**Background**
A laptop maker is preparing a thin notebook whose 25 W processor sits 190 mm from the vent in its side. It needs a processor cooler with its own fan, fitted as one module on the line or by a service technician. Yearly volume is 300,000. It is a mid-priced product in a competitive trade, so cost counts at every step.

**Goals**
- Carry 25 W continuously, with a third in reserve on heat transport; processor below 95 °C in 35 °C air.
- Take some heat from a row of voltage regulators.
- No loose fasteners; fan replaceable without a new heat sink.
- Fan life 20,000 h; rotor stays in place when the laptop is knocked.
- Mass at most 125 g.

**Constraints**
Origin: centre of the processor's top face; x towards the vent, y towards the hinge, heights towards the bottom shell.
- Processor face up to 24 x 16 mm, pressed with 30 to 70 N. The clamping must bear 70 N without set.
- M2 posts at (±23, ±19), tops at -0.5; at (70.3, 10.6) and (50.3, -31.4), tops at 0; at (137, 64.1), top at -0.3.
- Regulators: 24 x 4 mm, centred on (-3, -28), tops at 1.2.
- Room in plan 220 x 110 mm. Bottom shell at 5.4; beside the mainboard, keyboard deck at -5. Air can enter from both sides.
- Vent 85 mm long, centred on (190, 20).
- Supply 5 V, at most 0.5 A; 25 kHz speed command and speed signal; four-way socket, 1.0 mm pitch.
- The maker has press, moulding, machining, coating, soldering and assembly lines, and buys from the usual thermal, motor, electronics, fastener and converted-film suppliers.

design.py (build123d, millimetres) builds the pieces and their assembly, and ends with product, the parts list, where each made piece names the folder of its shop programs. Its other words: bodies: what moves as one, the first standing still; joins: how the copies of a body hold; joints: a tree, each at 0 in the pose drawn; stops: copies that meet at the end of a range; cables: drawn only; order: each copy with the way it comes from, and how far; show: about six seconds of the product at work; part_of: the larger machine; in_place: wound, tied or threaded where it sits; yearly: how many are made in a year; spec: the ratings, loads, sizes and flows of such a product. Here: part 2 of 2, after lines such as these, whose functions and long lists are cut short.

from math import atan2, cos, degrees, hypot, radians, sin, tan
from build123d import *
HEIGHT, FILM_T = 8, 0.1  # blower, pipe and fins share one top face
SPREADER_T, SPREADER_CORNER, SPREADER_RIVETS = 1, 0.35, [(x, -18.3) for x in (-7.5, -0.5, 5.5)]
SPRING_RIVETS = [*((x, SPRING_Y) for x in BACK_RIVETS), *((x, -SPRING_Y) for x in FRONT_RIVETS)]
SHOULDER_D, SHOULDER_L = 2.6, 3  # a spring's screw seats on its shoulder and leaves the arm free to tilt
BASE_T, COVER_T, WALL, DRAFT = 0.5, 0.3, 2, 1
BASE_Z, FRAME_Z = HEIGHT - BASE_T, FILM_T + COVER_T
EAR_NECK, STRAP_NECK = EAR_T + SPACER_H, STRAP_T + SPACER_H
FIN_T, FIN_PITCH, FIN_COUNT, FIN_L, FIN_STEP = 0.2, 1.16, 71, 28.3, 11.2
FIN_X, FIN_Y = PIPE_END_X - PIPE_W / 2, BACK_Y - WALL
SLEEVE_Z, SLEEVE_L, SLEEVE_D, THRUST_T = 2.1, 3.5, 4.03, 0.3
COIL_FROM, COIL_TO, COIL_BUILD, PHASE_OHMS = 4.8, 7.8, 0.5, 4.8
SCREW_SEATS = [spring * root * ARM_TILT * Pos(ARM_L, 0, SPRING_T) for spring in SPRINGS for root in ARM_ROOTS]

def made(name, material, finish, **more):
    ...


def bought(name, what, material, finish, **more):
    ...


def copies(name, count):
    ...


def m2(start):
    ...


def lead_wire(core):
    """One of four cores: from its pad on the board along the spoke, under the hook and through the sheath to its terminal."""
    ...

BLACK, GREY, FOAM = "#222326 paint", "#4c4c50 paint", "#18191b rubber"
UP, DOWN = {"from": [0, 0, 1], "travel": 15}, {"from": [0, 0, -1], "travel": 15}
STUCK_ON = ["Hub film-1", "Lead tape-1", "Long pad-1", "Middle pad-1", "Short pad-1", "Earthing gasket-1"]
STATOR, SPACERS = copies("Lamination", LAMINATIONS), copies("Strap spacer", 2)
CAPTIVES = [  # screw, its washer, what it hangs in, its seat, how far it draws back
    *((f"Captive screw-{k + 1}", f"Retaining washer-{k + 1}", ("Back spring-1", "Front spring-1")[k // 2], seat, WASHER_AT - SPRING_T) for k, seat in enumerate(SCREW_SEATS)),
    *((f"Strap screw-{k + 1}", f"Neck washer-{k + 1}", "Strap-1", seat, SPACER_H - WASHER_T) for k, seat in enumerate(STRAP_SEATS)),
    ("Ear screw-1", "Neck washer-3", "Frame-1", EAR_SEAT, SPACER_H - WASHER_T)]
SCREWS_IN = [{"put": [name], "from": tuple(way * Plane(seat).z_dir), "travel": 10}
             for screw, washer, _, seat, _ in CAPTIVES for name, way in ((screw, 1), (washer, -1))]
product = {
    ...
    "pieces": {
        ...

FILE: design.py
        **made("Lamination", "electrical steel M400-50A", "dark green paint"),
        **made("Hub shell", "stainless steel 430", "stainless steel"),
        **made("Impeller", "PBT-GF30 V0", "#48484c plastic"),
        **made("Shaft", "stainless steel 420", "stainless steel"),
        **made("Fin stack", "aluminium 1050-H14", "#5a5a5e nickel"),
        **made("Carrier", "copper", BLACK),

        **made("Contact plate", "copper", "copper"),
        **made("Back spring", "stainless spring steel 301", "blackened steel"),  # extra-hard strip (yield at least 1,300 MPa, guaranteed), so that 70 N leaves no set
        **made("Front spring", "stainless spring steel 301", "blackened steel"),  # the same extra-hard strip
        **made("Spreader", "aluminium 5052-H32", BLACK),
        **made("Gap pad", "silicone", "#8fa3b8 rubber"),
        **made("Strap", "stainless spring steel 301", BLACK),
        **made("Hub film", "PET", "#333337 plastic"),
        **made("Seal tape", "PET", FOAM),
        **made("Lower tape", "PET", FOAM),
        **made("Label", "PET", "white plastic"),
        **made("Outlet strip", "foam", FOAM),
        **made("Long pad", "foam", FOAM),
        **made("Middle pad", "foam", FOAM),
        **made("Short pad", "foam", FOAM),
        **made("Pipe pad", "foam", "#2c2d2f rubber"),
        **bought("Heat pipe", "heat pipe 8 x 270, sintered wick, 52 W, bent and flattened to 2.7", "copper", BLACK, grams=24),  # bought bare, painted with the heat sink
        **bought("Thermal paste", "thermal paste, printed 0.1 thick", "silicone", "grey rubber"),  # a grease
        **bought("Sleeve bearing", "oiled sintered bronze bush 2 x 4 x 3.5", "sintered bronze", "bronze"),
        **bought("Shaft retainer", "slit polyester retaining washer 1.6 x 3 x 0.25", "PET", "black plastic", flexible=True),
        **bought("Ring magnet", "bonded NdFeB ring magnet 22.56 x 19.5 x 2.7, 8 poles, 0.62 T", "NdFeB", "dark grey paint", grams=1.6),
        **bought("Winding", f"enamelled copper wire 0.10, class F, 6 coils of 90 turns, in star, {PHASE_OHMS} ohm a phase", "copper", "copper", grams=0.5),
        **bought("Ear screw", "captive wafer head screw M2x6, neck 1.4, thread 2", "steel", "blackened steel", threads=m2(EAR_NECK), hosted=True),
        **bought("Strap screw", "captive wafer head screw M2x5, neck 1.4, thread 2", "steel", "blackened steel", threads=m2(STRAP_NECK), hosted=True),
        **bought("Strap spacer", "plain brass spacer 3.3 x 4.5 x 2.5", "brass", BLACK),
        **bought("Neck washer", "slit polyester retaining washer 1.4 x 3 x 0.4", "PET", "black plastic", flexible=True),
        **bought("Captive screw", "captive shoulder screw M2, shoulder 2.6 x 3, thread 2 with locking patch", "steel", "blackened steel",
                 threads=m2(SHOULDER_L), hosted=True),
        **bought("Retaining washer", "slit polyester retaining washer 2.1 x 4 x 0.4", "PET", "black plastic", flexible=True),
        **bought("Lead tape", "acetate cloth tape, 7 wide", "fabric", FOAM),
        **bought("Earthing gasket", "conductive fabric-over-foam gasket 4 x 1.5", "foam", "#66675f rubber"),
        **bought("Lead sheath", "heat-shrink sleeve 1.5, on the lead", "PVC", "black rubber"),
        **bought("Plug", "4-way low-profile crimp plug, 1.0 pitch, on its lead of 32 AWG", "PA6", "white plastic"),
        "Rivet": {"bought": "RIVET 1.2x1.3", "finish": "blackened steel"},
        "Long rivet": {"bought": "RIVET 1.2x1.8", "finish": "blackened steel"},
    },
    "bodies": {"frame": ["Base plate-1"], "rotor": ["Hub shell-1", "Impeller-1", "Shaft-1", "Ring magnet-1"],
               **{screw.lower(): [screw, washer] for screw, washer, *_ in CAPTIVES}},
    "joins": [
        ["Frame-1", "Base plate-1", "overmould"], ["Cover-1", "Frame-1", "snap"], ["Bearing tube-1", "Base plate-1", "stake"],
        ["Sleeve bearing-1", "Bearing tube-1", "press"],  # on a sizing pin, down to its seat
        ["Insulator-1", "Base plate-1", "glue"], ["Driver board-1", "Insulator-1", "glue"], ["Winding-1", "Driver board-1", "solder"],
        *([name, "Bearing tube-1", "glue"] for name in STATOR), *([a, b, "press"] for a, b in zip(STATOR, STATOR[1:])),
        ["Winding-1", STATOR[0], "tie"],  # wound round the teeth of the whole stack
        ["Impeller-1", "Hub shell-1", "overmould"], ["Ring magnet-1", "Hub shell-1", "glue"],
        ["Shaft-1", "Hub shell-1", "press"],  # guided square, down to the anvil on which the shell's face lies
        *([name, "Heat pipe-1", "solder"] for name in ("Carrier-1", "Strap-1", "Fin stack-1")),  # low-melting solder, one reflow
        ["Contact plate-1", "Carrier-1", "solder"], ["Lower tape-1", "Cover-1", "glue"], ["Lower tape-1", "Fin stack-1", "glue"],
        *([name, "Base plate-1", "glue"] for name in (*STUCK_ON, "Seal tape-1")),
        *([name, "Heat pipe-1", "glue"] for name in ("Seal tape-1", "Label-1", "Pipe pad-1")), ["Outlet strip-1", "Fin stack-1", "glue"],
        ["Gap pad-1", "Spreader-1", "glue"], ["Thermal paste-1", "Contact plate-1", "glue"],  # both cling by their own tack
        *([name, "Strap-1", "solder"] for name in SPACERS), *([washer, screw, "snap"] for screw, washer, *_ in CAPTIVES),
    ],
    "joints": [{"name": "fan", "type": "hinge", "on": "frame", "moves": "rotor", "at": [0, 0, SLEEVE_Z + SLEEVE_L / 2], "axis": [0, 0, 1]},
               *({"name": f"{screw} float", "type": "slide", "on": "frame", "moves": screw.lower(), "at": tuple(seat.position),
                  "axis": tuple(Plane(seat).z_dir), "range": [0, travel]} for screw, _, _, seat, travel in CAPTIVES)],
    "stops": [{"joint": f"{screw} float", "at": at, "between": [name, holder]}
              for screw, washer, holder, _, travel in CAPTIVES for at, name in ((0, screw), (travel, washer))],
    "cables": [lead_wire(core) for core in range(4)],
    "order": [
        {"group": "heat sink", "steps": [
            {"put": ["Fin stack-1"]}, {"put": ["Heat pipe-1"], **UP}, {"put": ["Carrier-1", "Strap-1"], **DOWN}, {"put": ["Contact plate-1", *SPACERS], **DOWN},
            {"put": ["Back spring-1", "Front spring-1", "Spreader-1"], **UP},
            {"put": copies("Rivet", len(SPRING_RIVETS)) + copies("Long rivet", len(SPREADER_RIVETS)), **UP}, *SCREWS_IN[:2 * len(SCREW_SEATS)]]},
        {"group": "stator", "steps": [{"put": STATOR[:1]}, *({"put": [name], **UP} for name in STATOR[1:]), {"put": ["Winding-1"], "in_place": "wound"}]},
        {"group": "rotor", "steps": [{"put": ["Hub shell-1"]}, {"put": ["Impeller-1"], **DOWN}, {"put": ["Shaft-1"], **UP}, {"put": ["Ring magnet-1"], **UP}]},
        {"put": ["Base plate-1"]},  # frame and impeller are moulded in place, not slid on
        *({"put": [name], **DOWN} for name in ("Frame-1", "Bearing tube-1", "Thrust pad-1", "Shaft retainer-1", "Sleeve bearing-1",
                                              "Insulator-1", "Driver board-1", "@stator", "@rotor", "Cover-1")),  # the winding is soldered before the rotor goes on
        {"put": ["Plug-1", "Lead sheath-1"], **UP},  # with their lead, which is soldered to the board here
        {"put": STUCK_ON, **UP}, {"put": ["@heat sink"], **UP}, *SCREWS_IN[2 * len(SCREW_SEATS):],
        {"put": ["Seal tape-1", "Label-1", "Outlet strip-1", "Pipe pad-1"], **UP}, {"put": ["Lower tape-1", "Gap pad-1", "Thermal paste-1"], **DOWN},
    ],
    "spec": {"volts": 5, "watts": 2.5, "size": [215, None, None], "grams": 110,
             "loads": [{"on": "Contact plate-1", "newtons": 70, "way": [0, 0, 1]}],
             "flows": [{"of": "air", "in": [0, -20, BASE_Z + BASE_T / 2], "out": [FIN_X + FIN_L - 1, FIN_Y - (FIN_COUNT // 2 + 0.6) * FIN_PITCH, HEIGHT / 2]}]},

    "show": [{"move": {"fan": 90}, "seconds": 1.5}, {"move": {"fan": 1440}, "seconds": 4.5, "steady": True}],
}
